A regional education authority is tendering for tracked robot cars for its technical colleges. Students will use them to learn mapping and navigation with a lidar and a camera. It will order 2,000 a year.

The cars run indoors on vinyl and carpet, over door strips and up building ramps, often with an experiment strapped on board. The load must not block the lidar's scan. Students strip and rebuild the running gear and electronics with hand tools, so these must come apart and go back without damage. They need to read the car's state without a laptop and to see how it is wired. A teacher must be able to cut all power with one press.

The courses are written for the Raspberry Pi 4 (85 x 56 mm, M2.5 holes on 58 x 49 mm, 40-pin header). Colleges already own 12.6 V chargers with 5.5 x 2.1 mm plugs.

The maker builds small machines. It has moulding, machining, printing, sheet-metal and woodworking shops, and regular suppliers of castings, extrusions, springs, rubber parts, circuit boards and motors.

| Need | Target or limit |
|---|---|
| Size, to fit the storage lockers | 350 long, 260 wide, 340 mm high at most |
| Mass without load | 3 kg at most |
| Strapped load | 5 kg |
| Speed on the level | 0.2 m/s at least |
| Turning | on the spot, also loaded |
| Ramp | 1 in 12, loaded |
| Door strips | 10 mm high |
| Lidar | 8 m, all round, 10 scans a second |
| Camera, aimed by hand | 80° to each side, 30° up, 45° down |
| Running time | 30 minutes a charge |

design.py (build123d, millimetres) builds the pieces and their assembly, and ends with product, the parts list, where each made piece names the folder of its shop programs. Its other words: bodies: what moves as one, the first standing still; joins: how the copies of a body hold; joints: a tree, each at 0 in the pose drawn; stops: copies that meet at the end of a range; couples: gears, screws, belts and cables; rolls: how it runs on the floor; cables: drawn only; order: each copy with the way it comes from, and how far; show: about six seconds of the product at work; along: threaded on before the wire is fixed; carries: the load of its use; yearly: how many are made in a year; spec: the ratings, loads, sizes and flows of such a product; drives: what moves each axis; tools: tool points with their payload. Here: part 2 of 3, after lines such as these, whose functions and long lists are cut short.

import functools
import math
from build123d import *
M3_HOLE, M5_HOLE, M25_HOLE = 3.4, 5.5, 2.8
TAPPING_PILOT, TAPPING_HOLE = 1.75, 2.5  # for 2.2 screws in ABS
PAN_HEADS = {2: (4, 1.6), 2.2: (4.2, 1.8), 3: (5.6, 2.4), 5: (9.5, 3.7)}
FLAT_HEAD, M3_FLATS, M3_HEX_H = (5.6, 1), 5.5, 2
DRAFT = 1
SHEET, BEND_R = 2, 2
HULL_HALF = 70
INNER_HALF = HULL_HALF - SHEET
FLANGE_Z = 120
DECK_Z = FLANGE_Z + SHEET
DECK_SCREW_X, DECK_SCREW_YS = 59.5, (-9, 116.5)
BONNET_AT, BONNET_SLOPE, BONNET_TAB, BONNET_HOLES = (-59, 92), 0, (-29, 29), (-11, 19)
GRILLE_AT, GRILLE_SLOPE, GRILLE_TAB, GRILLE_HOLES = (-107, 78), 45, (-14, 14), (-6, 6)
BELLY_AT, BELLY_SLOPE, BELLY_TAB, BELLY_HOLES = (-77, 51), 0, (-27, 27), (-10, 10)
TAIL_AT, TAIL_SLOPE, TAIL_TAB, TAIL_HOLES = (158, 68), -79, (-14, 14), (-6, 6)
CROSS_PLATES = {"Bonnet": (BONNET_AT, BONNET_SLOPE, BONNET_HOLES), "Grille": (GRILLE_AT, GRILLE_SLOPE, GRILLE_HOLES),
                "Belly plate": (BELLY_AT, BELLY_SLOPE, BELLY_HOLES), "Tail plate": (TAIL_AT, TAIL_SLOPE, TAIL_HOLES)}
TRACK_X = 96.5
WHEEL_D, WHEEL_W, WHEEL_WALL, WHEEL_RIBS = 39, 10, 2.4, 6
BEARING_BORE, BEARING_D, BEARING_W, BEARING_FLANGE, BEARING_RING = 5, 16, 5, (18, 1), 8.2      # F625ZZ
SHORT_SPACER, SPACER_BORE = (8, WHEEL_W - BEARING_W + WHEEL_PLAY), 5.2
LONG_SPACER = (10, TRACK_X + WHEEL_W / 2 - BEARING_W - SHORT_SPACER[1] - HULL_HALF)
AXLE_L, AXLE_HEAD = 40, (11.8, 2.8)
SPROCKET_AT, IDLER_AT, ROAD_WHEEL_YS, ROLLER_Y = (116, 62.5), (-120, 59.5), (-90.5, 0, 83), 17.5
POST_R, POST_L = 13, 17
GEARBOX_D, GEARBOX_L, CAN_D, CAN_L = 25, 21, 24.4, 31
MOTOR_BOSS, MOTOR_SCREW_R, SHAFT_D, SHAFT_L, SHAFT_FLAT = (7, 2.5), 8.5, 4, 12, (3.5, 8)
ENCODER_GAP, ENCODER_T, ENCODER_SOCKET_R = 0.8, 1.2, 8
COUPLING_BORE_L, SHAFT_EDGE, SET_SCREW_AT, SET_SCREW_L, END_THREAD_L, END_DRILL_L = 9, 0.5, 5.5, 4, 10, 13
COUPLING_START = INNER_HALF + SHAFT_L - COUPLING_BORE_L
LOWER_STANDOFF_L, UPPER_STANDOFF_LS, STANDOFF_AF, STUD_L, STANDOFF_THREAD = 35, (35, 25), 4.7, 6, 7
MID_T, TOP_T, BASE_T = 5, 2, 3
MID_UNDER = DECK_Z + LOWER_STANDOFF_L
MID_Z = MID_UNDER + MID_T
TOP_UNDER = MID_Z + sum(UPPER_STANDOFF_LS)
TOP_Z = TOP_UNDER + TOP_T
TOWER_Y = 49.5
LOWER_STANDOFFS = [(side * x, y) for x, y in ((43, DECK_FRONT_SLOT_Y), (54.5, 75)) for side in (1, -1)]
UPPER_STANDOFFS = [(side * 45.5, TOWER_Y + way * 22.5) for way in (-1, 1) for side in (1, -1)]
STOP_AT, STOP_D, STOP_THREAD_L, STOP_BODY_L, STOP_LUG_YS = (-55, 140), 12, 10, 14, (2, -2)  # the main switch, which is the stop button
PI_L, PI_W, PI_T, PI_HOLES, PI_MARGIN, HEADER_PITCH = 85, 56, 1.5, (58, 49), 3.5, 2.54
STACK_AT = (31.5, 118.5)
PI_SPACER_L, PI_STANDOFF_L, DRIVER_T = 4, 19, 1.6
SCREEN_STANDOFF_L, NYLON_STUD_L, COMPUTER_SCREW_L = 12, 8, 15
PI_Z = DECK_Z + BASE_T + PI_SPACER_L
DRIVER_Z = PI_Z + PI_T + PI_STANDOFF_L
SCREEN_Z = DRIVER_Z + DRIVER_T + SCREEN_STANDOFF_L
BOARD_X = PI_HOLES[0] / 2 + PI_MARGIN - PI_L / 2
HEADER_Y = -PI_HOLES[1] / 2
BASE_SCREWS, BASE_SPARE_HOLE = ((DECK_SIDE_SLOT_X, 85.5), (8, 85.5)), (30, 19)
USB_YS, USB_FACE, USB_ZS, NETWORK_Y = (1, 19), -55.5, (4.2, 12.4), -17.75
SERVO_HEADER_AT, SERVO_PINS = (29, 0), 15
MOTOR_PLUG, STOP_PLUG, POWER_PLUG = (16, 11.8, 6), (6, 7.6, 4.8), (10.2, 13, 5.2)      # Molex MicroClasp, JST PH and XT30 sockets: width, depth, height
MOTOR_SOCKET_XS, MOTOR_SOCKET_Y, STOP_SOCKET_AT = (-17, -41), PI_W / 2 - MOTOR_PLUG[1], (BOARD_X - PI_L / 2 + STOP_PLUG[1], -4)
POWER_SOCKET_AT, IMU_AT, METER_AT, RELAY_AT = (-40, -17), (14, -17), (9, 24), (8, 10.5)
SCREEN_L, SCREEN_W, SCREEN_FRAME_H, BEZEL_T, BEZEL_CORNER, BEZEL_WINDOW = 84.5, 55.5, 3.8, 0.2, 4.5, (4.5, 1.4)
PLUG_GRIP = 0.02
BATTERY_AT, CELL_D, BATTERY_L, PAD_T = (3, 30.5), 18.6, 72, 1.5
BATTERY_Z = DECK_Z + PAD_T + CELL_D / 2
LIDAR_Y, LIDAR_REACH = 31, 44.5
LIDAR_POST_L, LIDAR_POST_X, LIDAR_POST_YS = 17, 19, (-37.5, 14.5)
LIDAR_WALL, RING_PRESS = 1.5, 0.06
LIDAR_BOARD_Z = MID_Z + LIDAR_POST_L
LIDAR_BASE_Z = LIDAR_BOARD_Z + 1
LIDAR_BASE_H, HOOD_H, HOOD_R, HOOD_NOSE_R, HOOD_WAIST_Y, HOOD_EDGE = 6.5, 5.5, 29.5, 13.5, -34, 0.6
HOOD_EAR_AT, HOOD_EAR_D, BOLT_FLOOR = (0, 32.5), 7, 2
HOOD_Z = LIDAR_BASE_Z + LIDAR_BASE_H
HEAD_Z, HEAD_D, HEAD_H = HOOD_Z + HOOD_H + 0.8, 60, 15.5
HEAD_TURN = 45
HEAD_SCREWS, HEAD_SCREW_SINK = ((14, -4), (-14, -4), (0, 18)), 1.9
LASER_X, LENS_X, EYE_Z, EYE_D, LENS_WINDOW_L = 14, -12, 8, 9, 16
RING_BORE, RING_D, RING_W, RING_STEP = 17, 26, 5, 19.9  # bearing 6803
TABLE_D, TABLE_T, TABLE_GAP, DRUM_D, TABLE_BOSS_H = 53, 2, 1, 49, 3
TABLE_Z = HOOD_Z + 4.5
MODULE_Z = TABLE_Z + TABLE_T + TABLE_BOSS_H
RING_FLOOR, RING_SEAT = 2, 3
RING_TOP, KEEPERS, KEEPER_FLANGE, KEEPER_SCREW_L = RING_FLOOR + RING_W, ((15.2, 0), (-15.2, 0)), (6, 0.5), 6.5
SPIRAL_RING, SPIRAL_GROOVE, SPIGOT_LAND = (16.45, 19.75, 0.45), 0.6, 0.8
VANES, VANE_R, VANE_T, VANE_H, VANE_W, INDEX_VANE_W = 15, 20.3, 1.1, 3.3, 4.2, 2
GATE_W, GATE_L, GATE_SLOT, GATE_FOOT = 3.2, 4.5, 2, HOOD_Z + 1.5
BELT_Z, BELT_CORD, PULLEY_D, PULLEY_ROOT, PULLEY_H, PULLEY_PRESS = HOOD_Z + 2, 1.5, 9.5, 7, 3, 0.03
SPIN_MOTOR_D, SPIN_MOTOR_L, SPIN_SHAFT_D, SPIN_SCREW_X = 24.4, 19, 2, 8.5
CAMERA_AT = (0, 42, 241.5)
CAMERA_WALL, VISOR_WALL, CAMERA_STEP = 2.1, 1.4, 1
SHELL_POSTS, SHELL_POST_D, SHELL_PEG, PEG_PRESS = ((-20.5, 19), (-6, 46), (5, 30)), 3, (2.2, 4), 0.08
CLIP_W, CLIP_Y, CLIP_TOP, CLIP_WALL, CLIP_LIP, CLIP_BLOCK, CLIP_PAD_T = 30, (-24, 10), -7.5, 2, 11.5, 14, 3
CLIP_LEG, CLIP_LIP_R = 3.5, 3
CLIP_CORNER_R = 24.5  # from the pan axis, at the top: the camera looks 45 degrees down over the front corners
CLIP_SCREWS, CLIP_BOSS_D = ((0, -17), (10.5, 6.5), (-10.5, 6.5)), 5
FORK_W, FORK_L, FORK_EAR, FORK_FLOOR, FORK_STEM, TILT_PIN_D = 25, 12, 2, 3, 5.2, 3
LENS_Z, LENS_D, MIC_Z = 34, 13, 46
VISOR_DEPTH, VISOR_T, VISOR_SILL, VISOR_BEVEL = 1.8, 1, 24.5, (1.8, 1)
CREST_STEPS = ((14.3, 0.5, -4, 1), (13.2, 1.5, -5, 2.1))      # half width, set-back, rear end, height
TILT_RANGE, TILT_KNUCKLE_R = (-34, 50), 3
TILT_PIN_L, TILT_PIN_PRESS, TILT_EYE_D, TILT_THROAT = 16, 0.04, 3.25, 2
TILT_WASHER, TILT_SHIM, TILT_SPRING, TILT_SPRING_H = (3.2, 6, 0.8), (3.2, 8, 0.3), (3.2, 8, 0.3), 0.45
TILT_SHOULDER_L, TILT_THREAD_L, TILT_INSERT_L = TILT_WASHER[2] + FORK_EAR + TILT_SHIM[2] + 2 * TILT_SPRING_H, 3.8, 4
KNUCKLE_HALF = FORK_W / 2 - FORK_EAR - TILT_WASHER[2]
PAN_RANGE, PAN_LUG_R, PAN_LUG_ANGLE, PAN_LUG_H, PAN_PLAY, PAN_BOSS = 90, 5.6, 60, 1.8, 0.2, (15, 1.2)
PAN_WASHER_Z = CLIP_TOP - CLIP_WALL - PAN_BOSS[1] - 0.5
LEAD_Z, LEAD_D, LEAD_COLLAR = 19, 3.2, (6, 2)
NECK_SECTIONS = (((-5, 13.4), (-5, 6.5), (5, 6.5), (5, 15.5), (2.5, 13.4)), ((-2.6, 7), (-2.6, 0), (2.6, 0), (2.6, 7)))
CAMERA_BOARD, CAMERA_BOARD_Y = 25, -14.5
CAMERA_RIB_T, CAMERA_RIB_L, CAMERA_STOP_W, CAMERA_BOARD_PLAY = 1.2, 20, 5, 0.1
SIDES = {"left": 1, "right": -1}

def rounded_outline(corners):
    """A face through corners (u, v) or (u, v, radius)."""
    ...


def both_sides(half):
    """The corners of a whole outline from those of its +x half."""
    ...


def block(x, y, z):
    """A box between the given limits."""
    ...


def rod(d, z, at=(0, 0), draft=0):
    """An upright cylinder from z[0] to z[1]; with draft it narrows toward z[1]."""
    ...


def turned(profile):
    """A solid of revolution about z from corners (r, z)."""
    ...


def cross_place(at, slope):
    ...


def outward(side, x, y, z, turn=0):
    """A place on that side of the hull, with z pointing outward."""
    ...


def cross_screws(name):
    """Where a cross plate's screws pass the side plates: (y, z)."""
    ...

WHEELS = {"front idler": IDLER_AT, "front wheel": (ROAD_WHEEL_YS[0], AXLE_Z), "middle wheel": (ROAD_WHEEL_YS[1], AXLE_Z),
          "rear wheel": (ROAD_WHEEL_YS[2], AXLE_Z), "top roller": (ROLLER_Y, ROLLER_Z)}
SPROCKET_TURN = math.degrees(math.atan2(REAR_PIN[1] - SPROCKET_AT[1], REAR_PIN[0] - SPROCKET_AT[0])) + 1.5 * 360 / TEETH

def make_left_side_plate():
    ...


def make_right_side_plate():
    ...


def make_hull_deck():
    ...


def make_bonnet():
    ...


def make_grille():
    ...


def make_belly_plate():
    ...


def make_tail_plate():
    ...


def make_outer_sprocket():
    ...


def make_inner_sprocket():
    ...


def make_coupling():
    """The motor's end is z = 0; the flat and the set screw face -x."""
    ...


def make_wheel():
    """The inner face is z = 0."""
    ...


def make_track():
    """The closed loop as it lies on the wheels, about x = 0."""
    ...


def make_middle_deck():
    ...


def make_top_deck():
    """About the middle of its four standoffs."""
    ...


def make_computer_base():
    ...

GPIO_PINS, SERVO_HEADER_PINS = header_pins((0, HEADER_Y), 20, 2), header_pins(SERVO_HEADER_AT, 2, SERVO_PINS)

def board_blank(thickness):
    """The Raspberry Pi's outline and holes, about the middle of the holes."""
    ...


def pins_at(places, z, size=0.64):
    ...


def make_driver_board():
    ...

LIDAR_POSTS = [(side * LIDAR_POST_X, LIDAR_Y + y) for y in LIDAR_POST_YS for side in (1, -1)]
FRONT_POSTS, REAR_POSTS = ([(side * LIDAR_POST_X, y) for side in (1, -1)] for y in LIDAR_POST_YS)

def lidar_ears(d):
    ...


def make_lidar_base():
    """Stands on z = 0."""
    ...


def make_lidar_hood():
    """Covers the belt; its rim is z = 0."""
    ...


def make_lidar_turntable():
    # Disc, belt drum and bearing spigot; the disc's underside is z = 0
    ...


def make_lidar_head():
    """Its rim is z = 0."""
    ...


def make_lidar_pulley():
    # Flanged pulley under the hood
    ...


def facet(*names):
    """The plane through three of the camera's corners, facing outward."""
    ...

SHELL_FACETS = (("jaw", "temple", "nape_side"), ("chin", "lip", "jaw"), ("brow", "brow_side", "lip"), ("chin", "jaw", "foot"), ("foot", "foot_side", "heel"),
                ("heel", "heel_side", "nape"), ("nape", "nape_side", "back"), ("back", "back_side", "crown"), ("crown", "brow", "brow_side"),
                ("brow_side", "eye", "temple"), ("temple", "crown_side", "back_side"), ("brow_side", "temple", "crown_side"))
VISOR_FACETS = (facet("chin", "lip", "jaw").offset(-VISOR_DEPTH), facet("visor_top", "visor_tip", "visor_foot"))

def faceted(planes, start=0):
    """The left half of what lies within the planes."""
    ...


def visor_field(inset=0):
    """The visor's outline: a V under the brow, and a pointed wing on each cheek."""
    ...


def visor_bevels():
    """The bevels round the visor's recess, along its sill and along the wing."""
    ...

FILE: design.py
@functools.cache
def camera_room():
    # The left half of the head's inside, less the ribs that hold the camera's board
    planes = [facet(*names).offset(-CAMERA_WALL) for names in SHELL_FACETS] + [p.offset(-VISOR_WALL) for p in VISOR_FACETS]
    with BuildPart(mode=Mode.PRIVATE) as room:
        add(faceted(planes))
        with BuildSketch(Plane.YZ.offset(CAMERA_BOARD / 2 - 1.5)):
            with Locations((CAMERA_BOARD_Y + 0.6, LENS_Z)):
                with GridLocations(2.6, 0, 2, 1):
                    Rectangle(CAMERA_RIB_T, CAMERA_RIB_L)
        extrude(amount=10, taper=-DRAFT, mode=Mode.SUBTRACT)
        # A stop across each end of the slot meets the board's edge, so that the module can't roll about its lens
        with BuildSketch(Plane.YZ.offset(CAMERA_BOARD / 2 + CAMERA_BOARD_PLAY)):
            with Locations((CAMERA_BOARD_Y + 0.6, LENS_Z)):
                with GridLocations(0, CAMERA_RIB_L, 1, 2):
                    Rectangle(CAMERA_STOP_W, CAMERA_RIB_T)
        extrude(amount=10, taper=-DRAFT, mode=Mode.SUBTRACT)
    return room.part


def camera_openings():
    """For the lens, the microphone and the cable."""
    along = lambda d, z, y, way: Solid.make_cylinder(d / 2, 15, Plane(origin=(0, y, z), x_dir=(1, 0, 0), z_dir=(0, way, 0)))
    return [along(LENS_D + 0.2, LENS_Z, -22, -1), along(3, MIC_Z, -22, -1), along(LEAD_D + 0.4, LEAD_Z, 4, 1)]


def camera_neck():
    """The left half of the neck, and of the knuckle with the heel that ends the tilt."""
    floor = CLIP_TOP + FORK_FLOOR
    heel = [tuple(Vector(c).rotate(Axis.Z, -TILT_RANGE[0]))[:2] for c in ((2.6, floor), (5.8, floor), (5.8, floor + 1.6))]
    with BuildPart(mode=Mode.PRIVATE) as neck:
        for corners in (*NECK_SECTIONS, [(0, 3.5), (0, -2), *heel]):
            with BuildSketch(Plane.YZ):
                add(rounded_outline(corners))
            extrude(amount=KNUCKLE_HALF, taper=0.6)
        with BuildSketch(Plane.YZ):
            Circle(TILT_KNUCKLE_R)
        extrude(amount=KNUCKLE_HALF, taper=0.6)
    return neck.part


def neck_coring():
    """The pocket in the neck, and the bore for the tilt pin and the insert."""
    with BuildPart(mode=Mode.PRIVATE) as coring:
        with BuildSketch(Plane.YZ):
            add(rounded_outline(both_sides([(0.8, 3.2), (0.8, 8.2), (3.3, 8.2), (3.3, 12.2)])))
        extrude(amount=KNUCKLE_HALF - 1.8, taper=0.6)
        with BuildSketch(Plane.YZ):
            Circle((TILT_PIN_D - TILT_PIN_PRESS) / 2)
        extrude(amount=KNUCKLE_HALF)
    return coring.part


def camera_step(play=0):
    # The step on which the halves are cemented
    planes = [facet(*names).offset(play - CAMERA_STEP - 0.1) for names in SHELL_FACETS] + [p.offset(play - VISOR_WALL - 0.2) for p in VISOR_FACETS]
    with BuildPart(mode=Mode.PRIVATE) as step:
        extrude(faceted(planes).faces().sort_by(Axis.X)[0], amount=CAMERA_STEP + play)
    return step.part


@functools.cache
def camera_half():
    with BuildPart() as shell:
        add(faceted([facet(*names) for names in SHELL_FACETS]))
        add(visor_field() - faceted(VISOR_FACETS, -1), mode=Mode.SUBTRACT)
        add(visor_bevels(), mode=Mode.SUBTRACT)
        roof, brow = facet("crown", "brow", "brow_side"), facet("brow", "brow_side", "lip")
        for half, set_back, rear, height in CREST_STEPS:
            add(faceted([roof.offset(height), -roof.offset(-1), brow.offset(-set_back), Plane.YZ.offset(half), Plane(origin=(0, rear, 0), z_dir=(0.03, 1, 0))]))
        add(camera_neck())
        add([camera_room(), neck_coring()], mode=Mode.SUBTRACT)
        add(camera_openings(), mode=Mode.SUBTRACT)
    return shell.part


def shell_posts(d, draft=0.6):
    # Posts from the left wall to the middle plane; the pegs of the left ones press into the right ones
    with BuildPart(mode=Mode.PRIVATE) as posts:
        with BuildSketch(Plane.YZ):
            with Locations(*SHELL_POSTS):
                Circle(d / 2)
        extrude(amount=20, taper=-draft)
        add(camera_room(), mode=Mode.INTERSECT)
    return posts.part


def shell_pegs(d, length):
    tip = d / 2 - length * math.tan(math.radians(0.6))
    return [Location((0, *at), (0, -90, 0)) * turned([(0, 0), (d / 2, 0), (tip, length - 0.4), (tip - 0.3, length), (0, length)]) for at in SHELL_POSTS]


def make_left_camera_shell():
    with BuildPart() as shell:
        add(camera_step())
        extrude(camera_room().faces().sort_by(Axis.X)[0], amount=CAMERA_STEP, mode=Mode.SUBTRACT)
        add(camera_openings(), mode=Mode.SUBTRACT)
        add([camera_half(), shell_posts(SHELL_POST_D)])
        add(shell_pegs(*SHELL_PEG))
    return shell.part


def make_right_camera_shell():
    with BuildPart() as shell:
        add([camera_half(), shell_posts(2 * SHELL_PEG[0])])
        add(shell_posts(SHELL_PEG[0] - PEG_PRESS, -0.6), mode=Mode.SUBTRACT)
        mirror(about=Plane.YZ, mode=Mode.REPLACE)
        add(camera_step(0.1), mode=Mode.SUBTRACT)
    return shell.part


def make_camera_visor():
    with BuildPart() as visor:
        add(faceted([p.offset(VISOR_T) for p in VISOR_FACETS]))
        add(visor_field(0.15), mode=Mode.INTERSECT)
        add(faceted(VISOR_FACETS, -1), mode=Mode.SUBTRACT)
        mirror(about=Plane.YZ)
        add(camera_openings()[0], mode=Mode.SUBTRACT)
    return visor.part


def fork_eyes():
    """The keyholes in the ears; pin and screw go in endwise, and don't pass the throat."""
    with BuildSketch(mode=Mode.PRIVATE) as eye:
        Circle(TILT_EYE_D / 2)
        add(rounded_outline(both_sides([(TILT_THROAT / 2, 0), (TILT_THROAT / 2, 2.4), (2.2, 5)])))
    return eye.sketch


def pan_sector(radius, angle, depth):
    """A sector under the fork's sole, symmetric about -y."""
    return Solid.make_cylinder(radius, depth, Plane(origin=(0, 0, CLIP_TOP - depth)).rotated((0, 0, -90 - angle / 2)), angle)


def make_camera_fork():
    height = 3.5 - CLIP_TOP
    with BuildPart() as fork:
        with BuildSketch(Plane.XY.offset(CLIP_TOP)):
            Rectangle(FORK_W + 0.15, FORK_L)
        extrude(amount=height, taper=0.6)
        fillet(fork.edges().group_by(Axis.Z)[-1].filter_by(Axis.X), 3)
        with BuildSketch(Plane.XY.offset(CLIP_TOP + FORK_FLOOR)):
            Rectangle(FORK_W - 2 * FORK_EAR - 0.1, 2 * FORK_L)
        extrude(amount=height, taper=-0.6, mode=Mode.SUBTRACT)
        with BuildSketch(Plane.YZ):
            add(fork_eyes())
        extrude(amount=FORK_W, both=True, mode=Mode.SUBTRACT)
        add(rod(FORK_STEM - 0.2, (CLIP_TOP, CLIP_TOP - CLIP_WALL)))
        add(rod(FORK_STEM - 0.2, (CLIP_TOP - CLIP_WALL, PAN_WASHER_Z), draft=DRAFT))
        add(pan_sector(PAN_LUG_R, PAN_LUG_ANGLE, PAN_LUG_H))  # ends the pan before the lead winds up
        Hole(TAPPING_PILOT / 2)
    return fork.part


def clip_hollow():
    """The channel under the clip, the pocket in its front block, and the corners of its lip."""
    ceiling, deck, hem = CLIP_TOP - CLIP_WALL, TOP_Z - CAMERA_AT[2], CLIP_TOP - CLIP_LIP
    sole = deck + CLIP_PAD_T
    front, rear = CLIP_Y
    with BuildPart(mode=Mode.PRIVATE) as hollow:
        with BuildSketch(Plane.YZ):
            add(rounded_outline([(front + CLIP_WALL - 0.05, hem), (front + CLIP_WALL, sole), (front + CLIP_BLOCK, sole), (front + CLIP_BLOCK + 0.2, ceiling, 0.8),
                                 (rear - CLIP_LEG - 0.3, ceiling, 0.8), (rear - CLIP_LEG, sole), (rear + 1, sole), (rear + 1, hem)]))
        extrude(amount=CLIP_W / 2 + 1, both=True)
        with BuildSketch(Plane.XZ.offset(1 - front)):
            add(rounded_outline(both_sides([(CLIP_W / 2 + 1, hem), (CLIP_W / 2 + 1, hem + CLIP_LIP_R)])))
            add(rounded_outline(both_sides([(CLIP_W / 2, hem, CLIP_LIP_R), (CLIP_W / 2, CLIP_TOP)])), mode=Mode.SUBTRACT)
        extrude(amount=-CLIP_WALL - 2)
        with BuildSketch(Plane.XY.offset(sole)):
            with Locations((0, front + CLIP_BLOCK / 2 + 0.1)):
                RectangleRounded(CLIP_W - 2 * CLIP_WALL, CLIP_BLOCK - 2 * CLIP_WALL, 4)
        extrude(amount=ceiling - sole, taper=DRAFT)
        add(rod(PAN_BOSS[0], (ceiling, ceiling - PAN_BOSS[1]), draft=DRAFT), mode=Mode.SUBTRACT)
        for at in CLIP_SCREWS:  # bosses that stand on the deck through the pad
            add(rod(CLIP_BOSS_D, (ceiling, deck), at, DRAFT), mode=Mode.SUBTRACT)
            add(rod(TAPPING_PILOT + 0.05, (deck, ceiling), at, 0.6))
    return hollow.part


def make_camera_clip():
    with BuildPart() as clip:
        with BuildSketch(Plane.XY.offset(CLIP_TOP - CLIP_LIP)):
            with Locations((0, sum(CLIP_Y) / 2)):
                Rectangle(CLIP_W, CLIP_Y[1] - CLIP_Y[0])
        extrude(amount=CLIP_LIP, taper=0.6)
        fillet(clip.edges().group_by(Axis.Z)[-1].filter_by(Axis.X), 2.5)
        add(turned([(CLIP_CORNER_R - 1, CLIP_TOP + 1), (CLIP_CORNER_R + 6, CLIP_TOP + 1), (CLIP_CORNER_R + 6, CLIP_TOP - 6)]), mode=Mode.SUBTRACT)
        add(clip_hollow(), mode=Mode.SUBTRACT)
        add(pan_sector(PAN_LUG_R + PAN_PLAY, PAN_LUG_ANGLE + 2 * PAN_RANGE, PAN_LUG_H + PAN_PLAY), mode=Mode.SUBTRACT)  # for the fork's lug
        Hole(FORK_STEM / 2)
    return clip.part


# ---------------------------------------------------------------- bought parts

def cross_recess(top, size):
    return [block((-w, w), (-h, h), (top - size * 0.55, top + 1)) for w, h in ((size / 2, size / 9), (size / 9, size / 2))]


def make_pan_screw(d, length, pointed=False):
    head_d, head_h = PAN_HEADS[d]
    tip = [(0.1 * d, -length), (d / 2, 0.8 * d - length)] if pointed else [(0.38 * d, -length), (d / 2, 0.12 * d - length)]
    with BuildPart() as screw:
        add(turned([(0, -length), *tip, (d / 2, 0), (head_d / 2, 0), (head_d / 2, 0.45 * head_h), (0.29 * head_d, head_h), (0, head_h)]))
        add(cross_recess(head_h, head_d / 2), mode=Mode.SUBTRACT)
    return screw.part


def make_flat_screw(length):
    """M3, with a thin flat head."""
    head_d, head_h = FLAT_HEAD
    with BuildPart() as screw:
        add(turned([(0, -length), (1.15, -length), (1.5, 0.35 - length), (1.5, 0), (head_d / 2, 0), (head_d / 2, head_h, 0.3), (0, head_h)]))
        add(cross_recess(head_h, head_d / 2), mode=Mode.SUBTRACT)
    return screw.part


def make_keeper_screw():
    """A tapping screw with a washer in its head."""
    with BuildPart() as screw:
        add([make_pan_screw(2.2, KEEPER_SCREW_L, True), rod(KEEPER_FLANGE[0], (0, KEEPER_FLANGE[1]))])
    return screw.part


def make_hexagon_bolt(length):
    with BuildPart() as bolt:
        with BuildSketch():
            RegularPolygon(M3_FLATS / 2, 6, major_radius=False)
        extrude(amount=M3_HEX_H)
        add(turned([(0, -length), (1.15, -length), (1.5, 0.35 - length), (1.5, 0), (0, 0)]))
    return bolt.part


def make_tilt_screw():
    """Its shoulder seats on the insert, which sets how far the springs are pressed."""
    r, end = TILT_PIN_D / 2, -TILT_SHOULDER_L - TILT_THREAD_L
    with BuildPart() as screw:
        add(turned([(0, end), (0.8, end), (1, end + 0.2), (1, -TILT_SHOULDER_L), (r, -TILT_SHOULDER_L), (r, 0), (FLAT_HEAD[0] / 2, 0), (FLAT_HEAD[0] / 2, FLAT_HEAD[1], 0.3), (0, FLAT_HEAD[1])]))
        add(cross_recess(FLAT_HEAD[1], 2.2), mode=Mode.SUBTRACT)
    return screw.part


def make_tilt_springs():
    """Two disc springs, rim to rim, as fitted."""
    bore, d, t = TILT_SPRING
    h = TILT_SPRING_H
    with BuildPart() as springs:
        add(turned([(bore / 2, 0), (d / 2, h - t), (d / 2, h + t), (bore / 2, 2 * h), (bore / 2, 2 * h - t), (d / 2 - 0.2, h), (bore / 2, t)]))
    return springs.part


def make_axle_bolt():
    head_d, head_h = AXLE_HEAD
    with BuildPart() as bolt:
        with BuildSketch(Plane.XZ):
            with BuildLine():
                Polyline((1, head_h), (0, head_h), (0, -AXLE_L), (1.9, -AXLE_L), (2.5, 0.6 - AXLE_L), (2.5, 0), (BEARING_RING / 2, 0), (head_d / 2, 0.2), (head_d / 2, 0.7))
                RadiusArc((head_d / 2, 0.7), (1, head_h), -9)
            make_face()
        revolve(axis=Axis.Z)
        add(cross_recess(head_h, 4.6), mode=Mode.SUBTRACT)
    return bolt.part


def make_countersunk_screw():
    """DIN 965 M2.5."""
    with BuildPart() as screw:
        add(turned([(0, -COMPUTER_SCREW_L), (1, -COMPUTER_SCREW_L), (1.25, 0.25 - COMPUTER_SCREW_L), (1.25, -1.1), (2.35, 0), (0, 0)]))
        add(cross_recess(0, 2.2), mode=Mode.SUBTRACT)
    return screw.part


def make_set_screw():
    with BuildPart() as screw:
        add(turned([(0, -SET_SCREW_L), (1.15, -SET_SCREW_L), (1.5, 0.35 - SET_SCREW_L), (1.5, 0), (0, 0)]))
        with BuildSketch():
            RegularPolygon(0.75, 6, major_radius=False)
        extrude(amount=-1.5, mode=Mode.SUBTRACT)
    return screw.part


def make_nut(d, flats, height, collar=0):
    corner = flats / math.sqrt(3) + 0.01
    with BuildPart() as nut:
        with BuildSketch():
            RegularPolygon(flats / 2, 6, major_radius=False)
        extrude(amount=height)
        add(turned([(d / 2, 0), (flats / 2, 0), (corner, 0.12 * d), (corner, height - 0.12 * d), (flats / 2, height), (d / 2, height)]), mode=Mode.INTERSECT)
        if collar:
            add(turned([(d / 2, height), (3.75, height), (3.75, height + collar - 0.6), (3.2, height + collar), (d / 2, height + collar)]))
    return nut.part


def make_standoff(length, d=3, stud=0):
    """Hexagonal, from z = 0 up; a stud of that length points down."""
    with BuildPart() as standoff:
        with BuildSketch():
            RegularPolygon(STANDOFF_AF / 2, 6, major_radius=False)
        extrude(amount=length)
        add(turned([(0, 0), (2.3, 0), (2.8, 0.5), (2.8, length - 0.5), (2.3, length), (0, length)]), mode=Mode.INTERSECT)
        add(rod(d, (length, length - STANDOFF_THREAD - 1)), mode=Mode.SUBTRACT)
        if stud:
            add(rod(d, (0, -stud)))
        else:
            add(rod(d, (0, STANDOFF_THREAD + 1)), mode=Mode.SUBTRACT)
    return standoff.part


def make_ring(bore, d, height):
    with BuildPart() as ring:
        add(rod(d, (0, height)))
        Hole(bore / 2)
    return ring.part


def make_tilt_pin():
    with BuildPart() as pin:
        r = TILT_PIN_D / 2
        add(turned([(0, 0), (r - 0.3, 0), (r, 0.5), (r, TILT_PIN_L - 0.5), (r - 0.3, TILT_PIN_L), (0, TILT_PIN_L)]))
    return pin.part


def make_tilt_insert():
    with BuildPart() as insert:
        add(rod(TILT_PIN_D, (0, -TILT_INSERT_L)))
        Hole(1)
    return insert.part


def make_lead_clip():
    """Sticks under z = 0; the lead runs along y, and is pressed in through the slit."""
    with BuildPart() as clip:
        add([block((-5, 5), (-5, 5), (-1, 0)), block((-2.6, 2.6), (-3, 3), (-5.6, -1))])
        with BuildSketch(Plane.XZ):
            with Locations((0, -3)):
                Circle(1.5)
                Rectangle(2.2, 3, align=(Align.CENTER, Align.MAX))
        extrude(amount=5, both=True, mode=Mode.SUBTRACT)
    return clip.part


def make_outer_ring(bore, d, width, flange=None):
    """A bearing's outer ring with its shields, which lie a little deeper."""
    r, lip = d / 2, d / 2 - 1.2
    top = [(r, width - flange[1]), (flange[0] / 2, width - flange[1]), (flange[0] / 2, width)] if flange else [(r, width)]
    with BuildPart() as ring:
        add(turned([(bore / 2, 0.3), (lip, 0.3), (lip, 0), (r, 0), *top, (lip, width), (lip, width - 0.3), (bore / 2, width - 0.3)]))
    return ring.part


def make_gearbox():
    """The gearmotor's parts lie about the middle of the gearbox's face, the shaft along +z."""
    with BuildPart() as box:
        add([rod(GEARBOX_D, (0, -GEARBOX_L)), rod(MOTOR_BOSS[0], (0, MOTOR_BOSS[1]))])
        add([rod(SHAFT_D + 0.04, (MOTOR_BOSS[1], -5)), rod(GEARBOX_D - 1.4, (-5, 2 - GEARBOX_L)), rod(5, (-5, -GEARBOX_L))], mode=Mode.SUBTRACT)
        add([rod(3, (0, -4.5), (0, y)) for y in (MOTOR_SCREW_R, -MOTOR_SCREW_R)], mode=Mode.SUBTRACT)
    return box.part


def make_gearbox_output():
    with BuildPart() as shaft:
        add([rod(SHAFT_D - 0.03, (SHAFT_L, -12.5)), rod(14, (-5.1, -12.5))])
        chamfer(shaft.edges().sort_by(Axis.Z)[-1], SHAFT_EDGE)
        add(block((-SHAFT_D, SHAFT_D / 2 - SHAFT_FLAT[0]), (-SHAFT_D, SHAFT_D), (SHAFT_L - SHAFT_FLAT[1], SHAFT_L)), mode=Mode.SUBTRACT)
    return shaft.part


def can(d, z, rotor_d):
    """A motor's can with its magnets, from z[0] down to z[1]."""
    with BuildPart(mode=Mode.PRIVATE) as body:
        add(rod(d, z))
        add([rod(rotor_d + 0.8, (z[0] - 1.5, z[1] + 2)), rod(2.04, z)], mode=Mode.SUBTRACT)
    return body.part


def make_motor_can():
    with BuildPart() as body:
        add(can(CAN_D, (-GEARBOX_L, -GEARBOX_L - CAN_L), 16))
    return body.part


def make_motor_rotor():
    tail = -GEARBOX_L - CAN_L
    with BuildPart() as rotor:
        add([rod(2, (-13, tail - 6.5)), rod(4.4, (-13, -18)), rod(16, (-GEARBOX_L - 1.6, tail + 8)), rod(5, (tail + 8, tail + 2.1))])
    return rotor.part


def make_encoder_board():
    top = -GEARBOX_L - CAN_L
    with BuildPart() as board:
        add([rod(CAN_D, (top - ENCODER_GAP, top - ENCODER_GAP - ENCODER_T)), rod(9, (top, top - ENCODER_GAP)), block((-MOTOR_PLUG[0] / 2, MOTOR_PLUG[0] / 2), (0, 17), (top - ENCODER_GAP - ENCODER_T, top - ENCODER_GAP))])
        add([block((x - 2, x + 2), (-9.4, -7.8), (top - 5.5, top - 1)) for x in (3, -3)])  # Hall sensors
        Hole(1.5)
    return board.part


def make_encoder_magnet():
    return make_ring(2, 14, 3.5)


def make_socket(width, depth, height):
    """A side-entry socket that stands on z = 0, its back at y = 0 and its mouth toward +y."""
    half = width / 2
    with BuildPart() as socket:
        add(block((-half, half), (0, depth), (0, height)))
        add([block((0.6 - half, half - 0.6), (1, depth), (0.6, height - 0.6)), block((-1, 1), (2, depth), (1, height))], mode=Mode.SUBTRACT)
    return socket.part


def make_plug(width, depth, height):
    """The keyed housing that fits it, in the same place."""
    half = width / 2 - 0.6 + PLUG_GRIP
    with BuildPart() as plug:
        add([block((-half, half), (1, depth + 2), (0.6, height - 0.6)), block((-0.9, 0.9), (2.2, depth + 2), (1, height))])
    return plug.part


def make_box(x, y, z):
    with BuildPart() as box:
        add(block(x, y, z))
    return box.part


def make_pi_board():
    with BuildPart() as board:
        add(board_blank(PI_T))
        add(block((19, 32), (-6, 6), (-1.5, 0)))  # card slot with its memory card
    return board.part


def make_pi_header():
    with BuildPart() as header:
        add(block((-25.4, 25.4), (HEADER_Y - HEADER_PITCH, HEADER_Y + HEADER_PITCH), (0, 2.5)))
        add(pins_at(GPIO_PINS, (2.5, 8.5)))
    return header.part


def make_usb_ports():
    """Two USB type A sockets, one over the other; the mouths face -x."""
    with BuildPart() as ports:
        add(block((0, 17.5), (-7, 7), (0, 16)))
        add([block((0, 9), (-6, 6), (z - 2.25, z + 2.25)) for z in USB_ZS], mode=Mode.SUBTRACT)
    return ports.part


def make_network_port():
    with BuildPart() as port:
        add(block((0, 21), (-8, 8), (0, 13.5)))
        add(block((0, 14), (-5.9, 5.9), (3, 11)), mode=Mode.SUBTRACT)
    return port.part


def make_usb_plug():
    with BuildPart() as plug:
        add(block((-3, 9), (-6, 6), (-2.25 - PLUG_GRIP, 2.25 + PLUG_GRIP)))
        with BuildSketch(Plane.YZ.offset(-3)):
            RectangleRounded(15, 7.6, 2)
        extrude(amount=-17)
        with BuildSketch(Plane.YZ.offset(-20)):
            Circle(3)
        extrude(amount=-6, taper=6)
    return plug.part


def make_stacking_header():
    """Its socket takes the computer's pins, and its long pins feed the screen; the driver board's underside is z = 0."""
    across = (HEADER_Y - HEADER_PITCH, HEADER_Y + HEADER_PITCH)
    with BuildPart() as header:
        add(block((-25.4, 25.4), across, (2.5 - PI_STANDOFF_L, 0)))
        add(pins_at(GPIO_PINS, (2.5 - PI_STANDOFF_L, 9 - PI_STANDOFF_L)), mode=Mode.SUBTRACT)
        add(pins_at(GPIO_PINS, (0, 12.5)))
    return header.part


def make_servo_header():
    x, half = SERVO_HEADER_AT[0], SERVO_PINS * HEADER_PITCH / 2
    with BuildPart() as header:
        add(block((x - HEADER_PITCH, x + HEADER_PITCH), (-half, half), (0, 2.5)))
        add(pins_at(SERVO_HEADER_PINS, (2.5, 8.5)))
    return header.part


def make_screen_board():
    with BuildPart() as board:
        add(block((BOARD_X - PI_L / 2, BOARD_X + PI_L / 2), (-PI_W / 2, PI_W / 2), (0, 1.6)))
        add(block((-25.4, 25.4), (HEADER_Y - HEADER_PITCH, HEADER_Y + HEADER_PITCH), (-8.5, 0)))
        add(pins_at(GPIO_PINS, (-8.5, DRIVER_Z + 12.5 - SCREEN_Z)), mode=Mode.SUBTRACT)
    return board.part


def make_screen_frame():
    with BuildPart() as frame:
        with BuildSketch(Plane.XY.offset(BEZEL_T)):
            Rectangle(SCREEN_L - 2 * BEZEL_T, SCREEN_W - 2 * BEZEL_T)
        extrude(amount=SCREEN_FRAME_H - BEZEL_T)
    return frame.part


def make_screen_bezel():
    """A steel tray, open at its corners, with windows for the frame's catches."""
    with BuildPart() as bezel:
        with BuildSketch():
            Rectangle(SCREEN_L, SCREEN_W - 2 * BEZEL_CORNER)
            Rectangle(SCREEN_L - 2 * BEZEL_CORNER, SCREEN_W)
        extrude(amount=SCREEN_FRAME_H)
        add(make_screen_frame(), mode=Mode.SUBTRACT)
        with Locations((0, 0, SCREEN_FRAME_H / 2)):
            with GridLocations(29, SCREEN_W, 3, 2):
                Box(BEZEL_WINDOW[0], 1, BEZEL_WINDOW[1], mode=Mode.SUBTRACT)
            with GridLocations(SCREEN_L, 26, 2, 2):
                Box(1, *BEZEL_WINDOW, mode=Mode.SUBTRACT)
    return bezel.part


def make_inertial_module():
    """Stands on its row of pins, which lies along x."""
    with BuildPart() as module:
        add([block((-5.1, 5.1), (-1.27, 1.27), (0, 2.5)), block((-8, 8), (-1.8, 11), (2.5, 3.7)), block((-2, 2), (4, 8), (3.7, 4.7))])
    return module.part


def make_stop_button():
    """The deck's top is z = 0."""
    r = STOP_D / 2
    with BuildPart() as switch:
        add(turned([(0, -STOP_BODY_L), (r - 0.6, -STOP_BODY_L), (r - 0.6, -STOP_THREAD_L), (r, -STOP_THREAD_L), (r, 0), (r + 1.5, 0), (r + 1.5, 1), (r + 0.5, 2), (0, 2)]))
        add([block((-1.2, 1.2), (y - 0.25, y + 0.25), (-STOP_BODY_L - 4, -STOP_BODY_L)) for y in STOP_LUG_YS])
    return switch.part


def make_stop_cap():
    with BuildPart() as cap:
        add(turned([(0, 2), (4, 2), (4, 5), (7, 5), (7, 8, 2), (0, 8)]))
    return cap.part


def make_camera_pad():
    with BuildPart() as pad:
        add(block((-CLIP_W / 2, CLIP_W / 2), (CLIP_Y[0] + CLIP_WALL + 0.2, CLIP_Y[1]), (0, CLIP_PAD_T)))
        with Locations(*CLIP_SCREWS):
            Hole(CLIP_BOSS_D / 2 + 0.1)
    return pad.part

def make_battery():
    with BuildPart() as pack:
        with BuildSketch(Plane.YZ):
            with GridLocations(CELL_D - 0.1, 0, 3, 1):
                Circle(CELL_D / 2)
            Rectangle(2 * CELL_D, CELL_D - 3)
        extrude(amount=BATTERY_L / 2, both=True)
        with BuildPart(mode=Mode.INTERSECT):
            Box(BATTERY_L, 3 * CELL_D + 4, CELL_D + 4)
            fillet(edges(), 6)
    return pack.part


def make_charging_plug():
    """A 5.5 x 2.1 line socket with its ribbed tail along +z."""
    ribs = [c for k in range(4) for c in ((4.2 - 0.4 * k, 21 + 3 * k), (4.2 - 0.4 * k, 22.6 + 3 * k), (3.2 - 0.3 * k, 22.6 + 3 * k), (3.2 - 0.3 * k, 24 + 3 * k))]
    with BuildPart() as plug:
        add(turned([(0, 1), (1.05, 1), (1.05, 9), (2.8, 9), (2.8, 0), (5, 0, 0.8), (5, 19), *ribs, (0, 33)]))
    return plug.part


def make_lidar_board():
    """The lidar's fixed board, with the coil that feeds the head and the light link in its middle."""
    with BuildPart() as board:
        with BuildSketch():
            Circle(HOOD_R - 1)
            add(lidar_ears(8))
            add(rounded_outline(both_sides([(LIDAR_POST_X + 4, LIDAR_POST_YS[0]), (HOOD_R - 1.5, -5)])))
            with Locations((0, -LIDAR_REACH)):
                Circle(SPIN_MOTOR_D / 2 + 1, mode=Mode.SUBTRACT)
            with Locations(*FRONT_POSTS, *REAR_POSTS):
                Circle(M3_HOLE / 2, mode=Mode.SUBTRACT)
        extrude(amount=1)
        add([rod(12, (1, 4)), block((-6, 6), (-14, -8), (-4, 0))])
    return board.part


def make_ranging_module():
    """Laser, lens and line sensor on a round board, with the turning coil and the light gate under it; the board's underside is z = 0."""
    eye, gate = HEAD_Z + EYE_Z - MODULE_Z, GATE_FOOT - MODULE_Z
    across = lambda size: (-VANE_R - size / 2, -VANE_R + size / 2)
    with BuildPart() as module:
        add([rod(TABLE_D - 2, (0, 1)), rod(12, (0, LIDAR_BOARD_Z + 4.5 - MODULE_Z)), block((-19, 18), (3, 10), (1, eye + 4))])
        add(block((-GATE_W / 2, GATE_W / 2), across(GATE_L), (gate, 0)))
        add(block((-GATE_W, GATE_W), across(GATE_SLOT), (gate, gate + VANE_H)), mode=Mode.SUBTRACT)
        with BuildSketch(Plane(origin=(0, 10, eye), x_dir=(1, 0, 0), z_dir=(0, 1, 0))):
            with Locations((LASER_X, 0), (LENS_X, 0)):
                Circle(3.7)
        extrude(amount=11)
        with Locations(*HEAD_SCREWS):
            Hole(1.2)
    return module.part


def make_spin_motor():
    """The face is z = 0."""
    with BuildPart() as motor:
        add(can(SPIN_MOTOR_D, (0, -SPIN_MOTOR_L), 12))
        fillet(motor.edges().filter_by(GeomType.CIRCLE).group_by(SortBy.RADIUS)[-1], 0.8)
        add(up(0, 0, 1.6 - SPIN_MOTOR_L) * make_ring(SPIN_MOTOR_D - 0.5, SPIN_MOTOR_D + 1, 0.3), mode=Mode.SUBTRACT)  # seam of the end cap
        add(make_ring(2.04, 6.2, 1))
        add([rod(2, (0, -3.5), (x, 0)) for x in (SPIN_SCREW_X, -SPIN_SCREW_X)], mode=Mode.SUBTRACT)
    return motor.part


def make_spin_rotor():
    end = LIDAR_WALL + 0.5 + PULLEY_H
    with BuildPart() as rotor:
        add([rod(SPIN_SHAFT_D, (end, 0.5 - SPIN_MOTOR_L)), rod(12, (-1.6, 2.1 - SPIN_MOTOR_L))])
        add(rod(SPIN_SHAFT_D + PULLEY_PRESS, (end, end - PULLEY_H)))  # knurled end
    return rotor.part


def make_lidar_belt():
    """As fitted: stretched by 7%."""
    big, small = (DRUM_D + BELT_CORD) / 2 + 0.02, (PULLEY_ROOT + BELT_CORD) / 2
    a = math.asin((big - small) / LIDAR_REACH)
    on_drum, on_pulley = (big * math.cos(a), -big * math.sin(a)), (small * math.cos(a), -LIDAR_REACH - small * math.sin(a))
    across = lambda p: (-p[0], p[1])
    with BuildPart() as belt:
        with BuildLine() as run:
            Line(on_pulley, on_drum)
            ThreePointArc(on_drum, (0, big), across(on_drum))
            Line(across(on_drum), across(on_pulley))
            ThreePointArc(across(on_pulley), (0, -LIDAR_REACH - small), on_pulley)
        with BuildSketch(Plane(origin=(*on_pulley, 0), z_dir=(math.sin(a), math.cos(a), 0))):
            Circle(BELT_CORD / 2)
        sweep(path=run.wire())
    return belt.part


def make_camera_module():
    """A sensor board with an M12 lens in its holder, and a microphone."""
    half = CAMERA_BOARD / 2
    with BuildPart() as module:
        add([block((-half, half), (CAMERA_BOARD_Y, CAMERA_BOARD_Y + 1.2), (LENS_Z - half, LENS_Z + half)), block((-8, 8), (CAMERA_BOARD_Y - 5, CAMERA_BOARD_Y), (LENS_Z - 8, LENS_Z + 8)),
             block((-2, 2), (CAMERA_BOARD_Y - 3, CAMERA_BOARD_Y), (LENS_Z + 9, LENS_Z + 13)), block((-4.5, 4.5), (CAMERA_BOARD_Y + 1.2, CAMERA_BOARD_Y + 5), (LENS_Z - 12, LENS_Z - 8))])
        with Locations(Location((0, CAMERA_BOARD_Y, LENS_Z), (90, 0, 0))):
            add(turned([(0, 5), (LENS_D / 2, 5), (LENS_D / 2, 19.5, 0.5), (5.2, 19.5), (5, 18.8), (3.4, 18.6), (2.2, 17.6), (0, 18.1)]))
    return module.part


# ---------------------------------------------------------------- places

def up(x, y, z):
    return Location((x, y, z))


def down(x, y, z):
    return Location((x, y, z), (180, 0, 0))


def on_sprocket(side, x):
    return outward(side, x, *SPROCKET_AT, SPROCKET_TURN + side * 90)


def on_motor(side):
    return outward(side, INNER_HALF, *SPROCKET_AT)


def on_stack(z, x=0, y=0, turn=0):
    return Location((STACK_AT[0] + x, STACK_AT[1] + y, z), (0, 0, turn))


def on_lidar(z, x=0, y=0):
    return Location((x, LIDAR_Y + y, z))


def on_head(z, x=0, y=0):
    return Location((0, LIDAR_Y, z), (0, 0, HEAD_TURN)) * Location((x, y, 0))


AXLES = [(side, *at) for side in SIDES.values() for at in WHEELS.values()]
WHEEL_FACE = TRACK_X + WHEEL_W / 2
HULL_SCREWS = [(side, *at) for side in SIDES.values() for name in CROSS_PLATES for at in cross_screws(name)]
DECK_SCREWS = [(side * DECK_SCREW_X, y) for side in SIDES.values() for y in DECK_SCREW_YS]
SPROCKET_POSTS = [Rotation(0, 0, a) * Location((POST_R, 0, 0)) for a in (0, 120, 240)]
STACK_HOLES = [(i * PI_HOLES[0] / 2, j * PI_HOLES[1] / 2) for i in (1, -1) for j in (1, -1)]
PI_TOP, DRIVER_TOP = PI_Z + PI_T, DRIVER_Z + DRIVER_T
ENCODER_BACK = GEARBOX_L + CAN_L + ENCODER_GAP + ENCODER_T
ENCODER_SOCKET = Location((0, ENCODER_SOCKET_R, -ENCODER_BACK), (0, 180, 0))
DRIVER_SOCKETS = [on_stack(DRIVER_TOP, x, MOTOR_SOCKET_Y) for x in MOTOR_SOCKET_XS]
MOTOR_SOCKETS = [on_motor(side) * ENCODER_SOCKET for side in SIDES.values()]
POWER_SOCKET, STOP_SOCKET = on_stack(DRIVER_TOP, *POWER_SOCKET_AT, 90), on_stack(DRIVER_TOP, *STOP_SOCKET_AT, 90)
USB_PLUGS = [on_stack(PI_TOP + z, USB_FACE, y) for y, z in zip(USB_YS, reversed(USB_ZS))]
CHARGING_PLUG = Location(Plane(origin=(54.5, 8, DECK_Z + 4.2), z_dir=(-0.2, 0.83, 0.52)))
BALANCE_PLUG = Location((-44, 9, 134), (90, 0, 0))
CAMERA = Location(CAMERA_AT)
LEAD_CLIP = up(43, 56, MID_UNDER)

if __name__ == "__main__":
    m3x6, m3x8, m3x10, m3_nut = make_pan_screw(3, 6), make_flat_screw(8), make_flat_screw(10), make_nut(3, M3_FLATS, 2.4)
    wheel, axle, lock_nut, long_spacer, short_spacer = make_wheel(), make_axle_bolt(), make_nut(5, 8, 4.7, 1.5), make_ring(SPACER_BORE, *LONG_SPACER), make_ring(SPACER_BORE, *SHORT_SPACER)
    inner_ring, outer_ring = make_ring(BEARING_BORE, BEARING_RING, BEARING_W), make_outer_ring(BEARING_RING + 0.1, BEARING_D, BEARING_W, BEARING_FLANGE)
    track, post = make_track(), make_standoff(POST_L)
    socket, plug, usb_ports, usb_plug = make_socket(*MOTOR_PLUG), make_plug(*MOTOR_PLUG), make_usb_ports(), make_usb_plug()
    sides = SIDES.values()
    assembly = Compound(children=[
        Location() * make_left_side_plate(),  # Left side plate-1
        Location() * make_right_side_plate(),  # Right side plate-1
        up(0, 0, FLANGE_Z) * make_hull_deck(),  # Hull deck-1
        cross_place(BONNET_AT, BONNET_SLOPE) * make_bonnet(),  # Bonnet-1
        cross_place(GRILLE_AT, GRILLE_SLOPE) * make_grille(),  # Grille-1
        cross_place(BELLY_AT, BELLY_SLOPE) * make_belly_plate(),  # Belly plate-1
        cross_place(TAIL_AT, TAIL_SLOPE) * make_tail_plate(),  # Tail plate-1
        *[outward(side, HULL_HALF, y, z) * m3x8 for side, y, z in HULL_SCREWS],  # Hull screw
        *[outward(side, INNER_HALF - SHEET - 2.4, y, z, 30) * m3_nut for side, y, z in HULL_SCREWS],  # Hull nut
        *[up(*at, DECK_Z) * m3x8 for at in DECK_SCREWS],  # Deck screw
        *[down(*at, FLANGE_Z - SHEET) * m3_nut for at in DECK_SCREWS],  # Deck nut

        *[on_motor(side) * make_gearbox() for side in sides],  # Gearbox
        *[on_sprocket(side, INNER_HALF) * make_gearbox_output() for side in sides],  # Gearbox output
        *[on_motor(side) * make_motor_can() for side in sides],  # Motor can
        *[on_motor(side) * make_motor_rotor() for side in sides],  # Motor rotor
        *[on_motor(side) * make_encoder_board() for side in sides],  # Encoder board
        *[on_motor(side) * up(0, 0, -ENCODER_BACK - 4.5) * make_encoder_magnet() for side in sides],  # Encoder magnet
        *[place * socket for place in MOTOR_SOCKETS],  # Encoder socket
        *[on_motor(side) * up(0, y, SHEET) * m3x6 for side in sides for y in (MOTOR_SCREW_R, -MOTOR_SCREW_R)],  # Motor screw

        *[on_sprocket(side, COUPLING_START) * make_coupling() for side in sides],  # Coupling
        *[on_sprocket(side, COUPLING_START + SET_SCREW_AT) * Location((SHAFT_D / 2 - SHAFT_FLAT[0] - SET_SCREW_L, 0, 0), (0, -90, 0)) * make_set_screw() for side in sides],  # Set screw
        *[on_sprocket(side, TRACK_X - POST_L / 2 - SHEET) * make_inner_sprocket() for side in sides],  # Inner sprocket
        *[on_sprocket(side, TRACK_X + POST_L / 2) * make_outer_sprocket() for side in sides],  # Outer sprocket
        *[on_sprocket(side, TRACK_X - POST_L / 2) * at * post for side in sides for at in SPROCKET_POSTS],  # Sprocket post
        *[on_sprocket(side, TRACK_X + POST_L / 2 + SHEET) * at * m3x8 for side in sides for at in SPROCKET_POSTS],  # Outer post screw
        *[on_sprocket(side, TRACK_X - POST_L / 2 - SHEET) * at * down(0, 0, 0) * m3x8 for side in sides for at in SPROCKET_POSTS],  # Inner post screw
        *[on_sprocket(side, TRACK_X + POST_L / 2 + SHEET) * make_pan_screw(5, 8) for side in sides],  # End screw

        *[outward(side, WHEEL_FACE - WHEEL_W, y, z) * wheel for side, y, z in AXLES],  # Wheel
        *[outward(side, WHEEL_FACE - BEARING_W, y, z) * outer_ring for side, y, z in AXLES],  # Wheel bearing outer ring
        *[outward(side, WHEEL_FACE - BEARING_W, y, z) * inner_ring for side, y, z in AXLES],  # Wheel bearing inner ring
        *[outward(side, HULL_HALF, y, z) * long_spacer for side, y, z in AXLES],  # Long spacer
        *[outward(side, HULL_HALF + LONG_SPACER[1], y, z) * short_spacer for side, y, z in AXLES],  # Short spacer
        *[outward(side, WHEEL_FACE, y, z, 20) * axle for side, y, z in AXLES],  # Axle bolt
        *[outward(side, INNER_HALF, y, z) * down(0, 0, 0) * lock_nut for side, y, z in AXLES],  # Axle nut
        *[up(side * TRACK_X, 0, 0) * track for side in sides],  # Track

        on_stack(DECK_Z) * make_computer_base(),  # Computer base-1
        *[up(*at, DECK_Z + BASE_T) * m3x10 for at in BASE_SCREWS],  # Base screw
        *[down(*at, z) * m3_nut for at, z in zip(BASE_SCREWS, (FLANGE_Z - SHEET, FLANGE_Z))],  # Base nut
        *[on_stack(DECK_Z + 0.05, *at) * down(0, 0, 0) * make_countersunk_screw() for at in STACK_HOLES],  # Computer screw
        *[on_stack(DECK_Z + BASE_T, *at) * make_ring(2.7, 5, PI_SPACER_L) for at in STACK_HOLES],  # Computer spacer
        on_stack(PI_Z) * make_pi_board(),  # Computer-1
        on_stack(PI_TOP) * make_pi_header(),  # Computer header-1
        *[on_stack(PI_TOP, USB_FACE, y) * usb_ports for y in USB_YS],  # Computer USB ports
        on_stack(PI_TOP, USB_FACE, NETWORK_Y) * make_network_port(),  # Computer network port-1
        on_stack(PI_TOP, 3, -4.5) * make_box((-7.5, 7.5), (-7.5, 7.5), (0, 2.4)),  # Computer processor-1
        *[on_stack(PI_TOP, *at) * make_box((-1.3, 1.3), (-11, 11), (0, 5.5)) for at in ((28.5, 0), (-13.5, 16.5))],  # Computer ribbon socket
        *[on_stack(PI_TOP, x, PI_W / 2) * make_box((-3.7, 3.7), (-6.5, 1), (0, 3.2)) for x in (21.3, 6.5, -7)],  # Computer side port
        *[on_stack(PI_TOP, *at) * make_standoff(PI_STANDOFF_L, 2.5) for at in STACK_HOLES],  # Nylon standoff
        on_stack(DRIVER_Z) * make_driver_board(),  # Driver board-1
        *[on_stack(DRIVER_TOP, *at) * make_standoff(SCREEN_STANDOFF_L, 2.5, NYLON_STUD_L) for at in STACK_HOLES],  # Screen standoff
        on_stack(DRIVER_Z) * make_stacking_header(),  # Stacking header-1
        on_stack(DRIVER_TOP) * make_servo_header(),  # Expansion header-1
        on_stack(DRIVER_TOP, *IMU_AT) * make_inertial_module(),  # Inertial module-1
        on_stack(DRIVER_Z, *METER_AT) * make_box((-11.5, 11.5), (-4, 4), (-10, 0)),  # Voltmeter-1
        on_stack(DRIVER_Z, *RELAY_AT) * make_box((-14.5, 14.5), (-6.35, 6.35), (-15.7, 0)),  # Brake relay-1
        *[place * socket for place in DRIVER_SOCKETS],  # Motor socket
        POWER_SOCKET * make_socket(*POWER_PLUG),  # Power socket-1
        STOP_SOCKET * make_socket(*STOP_PLUG),  # Stop socket-1
        on_stack(SCREEN_Z) * make_screen_board(),  # Screen board-1
        on_stack(SCREEN_Z + 1.6, BOARD_X) * make_screen_bezel(),  # Screen bezel-1
        on_stack(SCREEN_Z + 1.6, BOARD_X) * make_screen_frame(),  # Screen frame-1
        on_stack(SCREEN_Z + 1.6 + SCREEN_FRAME_H, BOARD_X) * make_box((-42, 42), (-27.5, 27.5), (0, 1.1)),  # Screen glass-1
        *[place * plug for place in MOTOR_SOCKETS + DRIVER_SOCKETS],  # Motor plug
        POWER_SOCKET * make_plug(*POWER_PLUG),  # Power plug-1
        STOP_SOCKET * make_plug(*STOP_PLUG),  # Stop plug-1
        *[place * usb_plug for place in USB_PLUGS],  # USB plug

        up(*BATTERY_AT, DECK_Z) * make_box((-30, 30), (-22, 22), (0, PAD_T)),  # Battery pad-1
        up(*BATTERY_AT, BATTERY_Z) * make_battery(),  # Battery-1
        CHARGING_PLUG * make_charging_plug(),  # Charging socket-1
        LEAD_CLIP * make_lead_clip(),  # Lead clip-1
        BALANCE_PLUG * make_box((-6.15, 6.15), (1, 8.5), (0, 5.7)),  # Balance plug-1

        *[up(*at, DECK_Z) * make_standoff(LOWER_STANDOFF_L, stud=STUD_L) for at in LOWER_STANDOFFS],  # Lower standoff
        *[down(*at, FLANGE_Z) * m3_nut for at in LOWER_STANDOFFS],  # Standoff nut
        up(0, 0, MID_UNDER) * make_middle_deck(),  # Middle deck-1
        up(*STOP_AT, MID_Z) * make_stop_button(),  # Stop button-1
        up(*STOP_AT, MID_Z) * make_stop_cap(),  # Stop button cap-1
        down(*STOP_AT, MID_UNDER) * make_nut(STOP_D, 15, 3),  # Stop button nut-1
        *[up(*at, MID_Z) * m3x10 for at in LOWER_STANDOFFS],  # Middle deck screw
        *[down(*at, MID_UNDER) * m3x10 for at in UPPER_STANDOFFS],  # Underside screw
        *[down(*at, MID_UNDER) * make_pan_screw(3, 12) for at in LIDAR_POSTS],  # Lidar post screw
        *[up(*at, MID_Z) * make_standoff(UPPER_STANDOFF_LS[0]) for at in UPPER_STANDOFFS],  # Upper standoff
        *[up(*at, MID_Z + UPPER_STANDOFF_LS[0]) * make_standoff(UPPER_STANDOFF_LS[1], stud=STUD_L) for at in UPPER_STANDOFFS],  # Top standoff
        up(0, TOWER_Y, TOP_UNDER) * make_top_deck(),  # Top deck-1
        *[up(*at, TOP_Z) * m3x8 for at in UPPER_STANDOFFS],  # Top deck screw

        *[up(*at, MID_Z) * make_standoff(LIDAR_POST_L) for at in LIDAR_POSTS],  # Lidar post
        on_lidar(LIDAR_BOARD_Z) * make_lidar_board(),  # Lidar board-1
        on_lidar(LIDAR_BASE_Z) * make_box((18, 23), (-30, -26), (0, 3.5)),  # Lidar motor socket-1
        on_lidar(LIDAR_BASE_Z) * make_lidar_base(),  # Lidar base-1
        on_lidar(HOOD_Z) * make_lidar_hood(),  # Lidar hood-1
        *[on_lidar(HOOD_Z + HOOD_H, *at) * make_pan_screw(3, 20) for at in FRONT_POSTS],  # Lidar front screw
        *[on_lidar(LIDAR_BASE_Z + BOLT_FLOOR, *at) * make_hexagon_bolt(10) for at in REAR_POSTS],  # Lidar rear screw
        on_lidar(HOOD_Z + HOOD_H - HEAD_SCREW_SINK, *HOOD_EAR_AT) * make_pan_screw(2.2, 9.5, True),  # Hood screw-1
        on_lidar(LIDAR_BASE_Z + RING_FLOOR) * make_outer_ring(RING_STEP + 0.1, RING_D, RING_W),  # Lidar bearing outer ring-1
        on_lidar(LIDAR_BASE_Z + RING_FLOOR) * make_ring(RING_BORE, RING_STEP, RING_W),  # Lidar bearing inner ring-1
        on_lidar(LIDAR_BASE_Z + RING_FLOOR - SPIRAL_RING[2]) * make_ring(*SPIRAL_RING),  # Spiral ring-1
        *[on_lidar(LIDAR_BASE_Z + RING_TOP, *at) * make_keeper_screw() for at in KEEPERS],  # Keeper screw
        on_lidar(HOOD_Z - LIDAR_WALL, 0, -LIDAR_REACH) * make_spin_motor(),  # Lidar motor-1
        on_lidar(HOOD_Z - LIDAR_WALL, 0, -LIDAR_REACH) * make_spin_rotor(),  # Lidar motor rotor-1
        *[on_lidar(HOOD_Z, x, -LIDAR_REACH) * make_pan_screw(2, 4) for x in (SPIN_SCREW_X, -SPIN_SCREW_X)],  # Lidar motor screw
        on_lidar(BELT_Z - PULLEY_H / 2, 0, -LIDAR_REACH) * make_lidar_pulley(),  # Lidar pulley-1
        on_lidar(BELT_Z) * make_lidar_belt(),  # Lidar belt-1
        on_head(TABLE_Z) * make_lidar_turntable(),  # Lidar turntable-1
        on_head(MODULE_Z) * make_ranging_module(),  # Ranging module-1
        on_head(HEAD_Z) * make_lidar_head(),  # Lidar head-1
        *[on_head(HEAD_Z + HEAD_H - HEAD_SCREW_SINK, *at) * make_pan_screw(2.2, 16, True) for at in HEAD_SCREWS],  # Head screw

        up(0, CAMERA_AT[1], TOP_Z) * make_camera_pad(),  # Camera pad-1
        CAMERA * make_camera_clip(),  # Camera clip-1
        *[down(x, CAMERA_AT[1] + y, TOP_UNDER) * make_pan_screw(2.2, 9.5, True) for x, y in CLIP_SCREWS],  # Clip screw
        CAMERA * make_camera_fork(),  # Camera fork-1
        CAMERA * up(0, 0, PAN_WASHER_Z) * make_ring(5.3, 10, 0.5),  # Pan wave washer-1
        CAMERA * down(0, 0, PAN_WASHER_Z) * make_ring(2.4, 10, 0.8),  # Pan washer-1
        CAMERA * down(0, 0, PAN_WASHER_Z - 0.8) * make_pan_screw(2.2, 6.5, True),  # Pan screw-1
        CAMERA * outward(1, FORK_W / 2 - TILT_PIN_L, 0, 0) * make_tilt_pin(),  # Tilt pin-1
        CAMERA * outward(-1, KNUCKLE_HALF, 0, 0) * make_tilt_insert(),  # Tilt insert-1
        CAMERA * outward(-1, KNUCKLE_HALF, 0, 0) * make_ring(*TILT_WASHER),  # Tilt friction washer-1
        CAMERA * outward(-1, FORK_W / 2, 0, 0) * make_ring(*TILT_SHIM),  # Tilt shim-1
        CAMERA * outward(-1, FORK_W / 2 + TILT_SHIM[2], 0, 0) * make_tilt_springs(),  # Tilt spring-1
        CAMERA * outward(-1, KNUCKLE_HALF + TILT_SHOULDER_L, 0, 0) * make_tilt_screw(),  # Tilt screw-1
        CAMERA * Location((0, 3.6, LEAD_Z), (90, 0, 0)) * make_ring(LEAD_D, *LEAD_COLLAR),  # Lead collar-1
        CAMERA * make_left_camera_shell(),  # Left camera shell-1
        CAMERA * make_right_camera_shell(),  # Right camera shell-1
        CAMERA * make_camera_visor(),  # Camera visor-1
        CAMERA * make_camera_module(),  # Camera module-1
    ])


# ---------------------------------------------------------------- the product

def copies(piece, first, last=None):
    return [f"{piece}-{k}" for k in range(first, (last or first) + 1)]


def made(name, material, finish, **more):
    return {name: {"folder": name.lower().replace(" ", "_"), "material": material, "finish": finish, **more}}


def bought(name, finish, grams, material=None, **more):
    return {"bought": name, "finish": finish, "grams": grams, **({"material": material} if material else {}), **more}


def standard(name, *pieces):
    return {piece: {"bought": name, "finish": "stainless steel"} for piece in pieces}
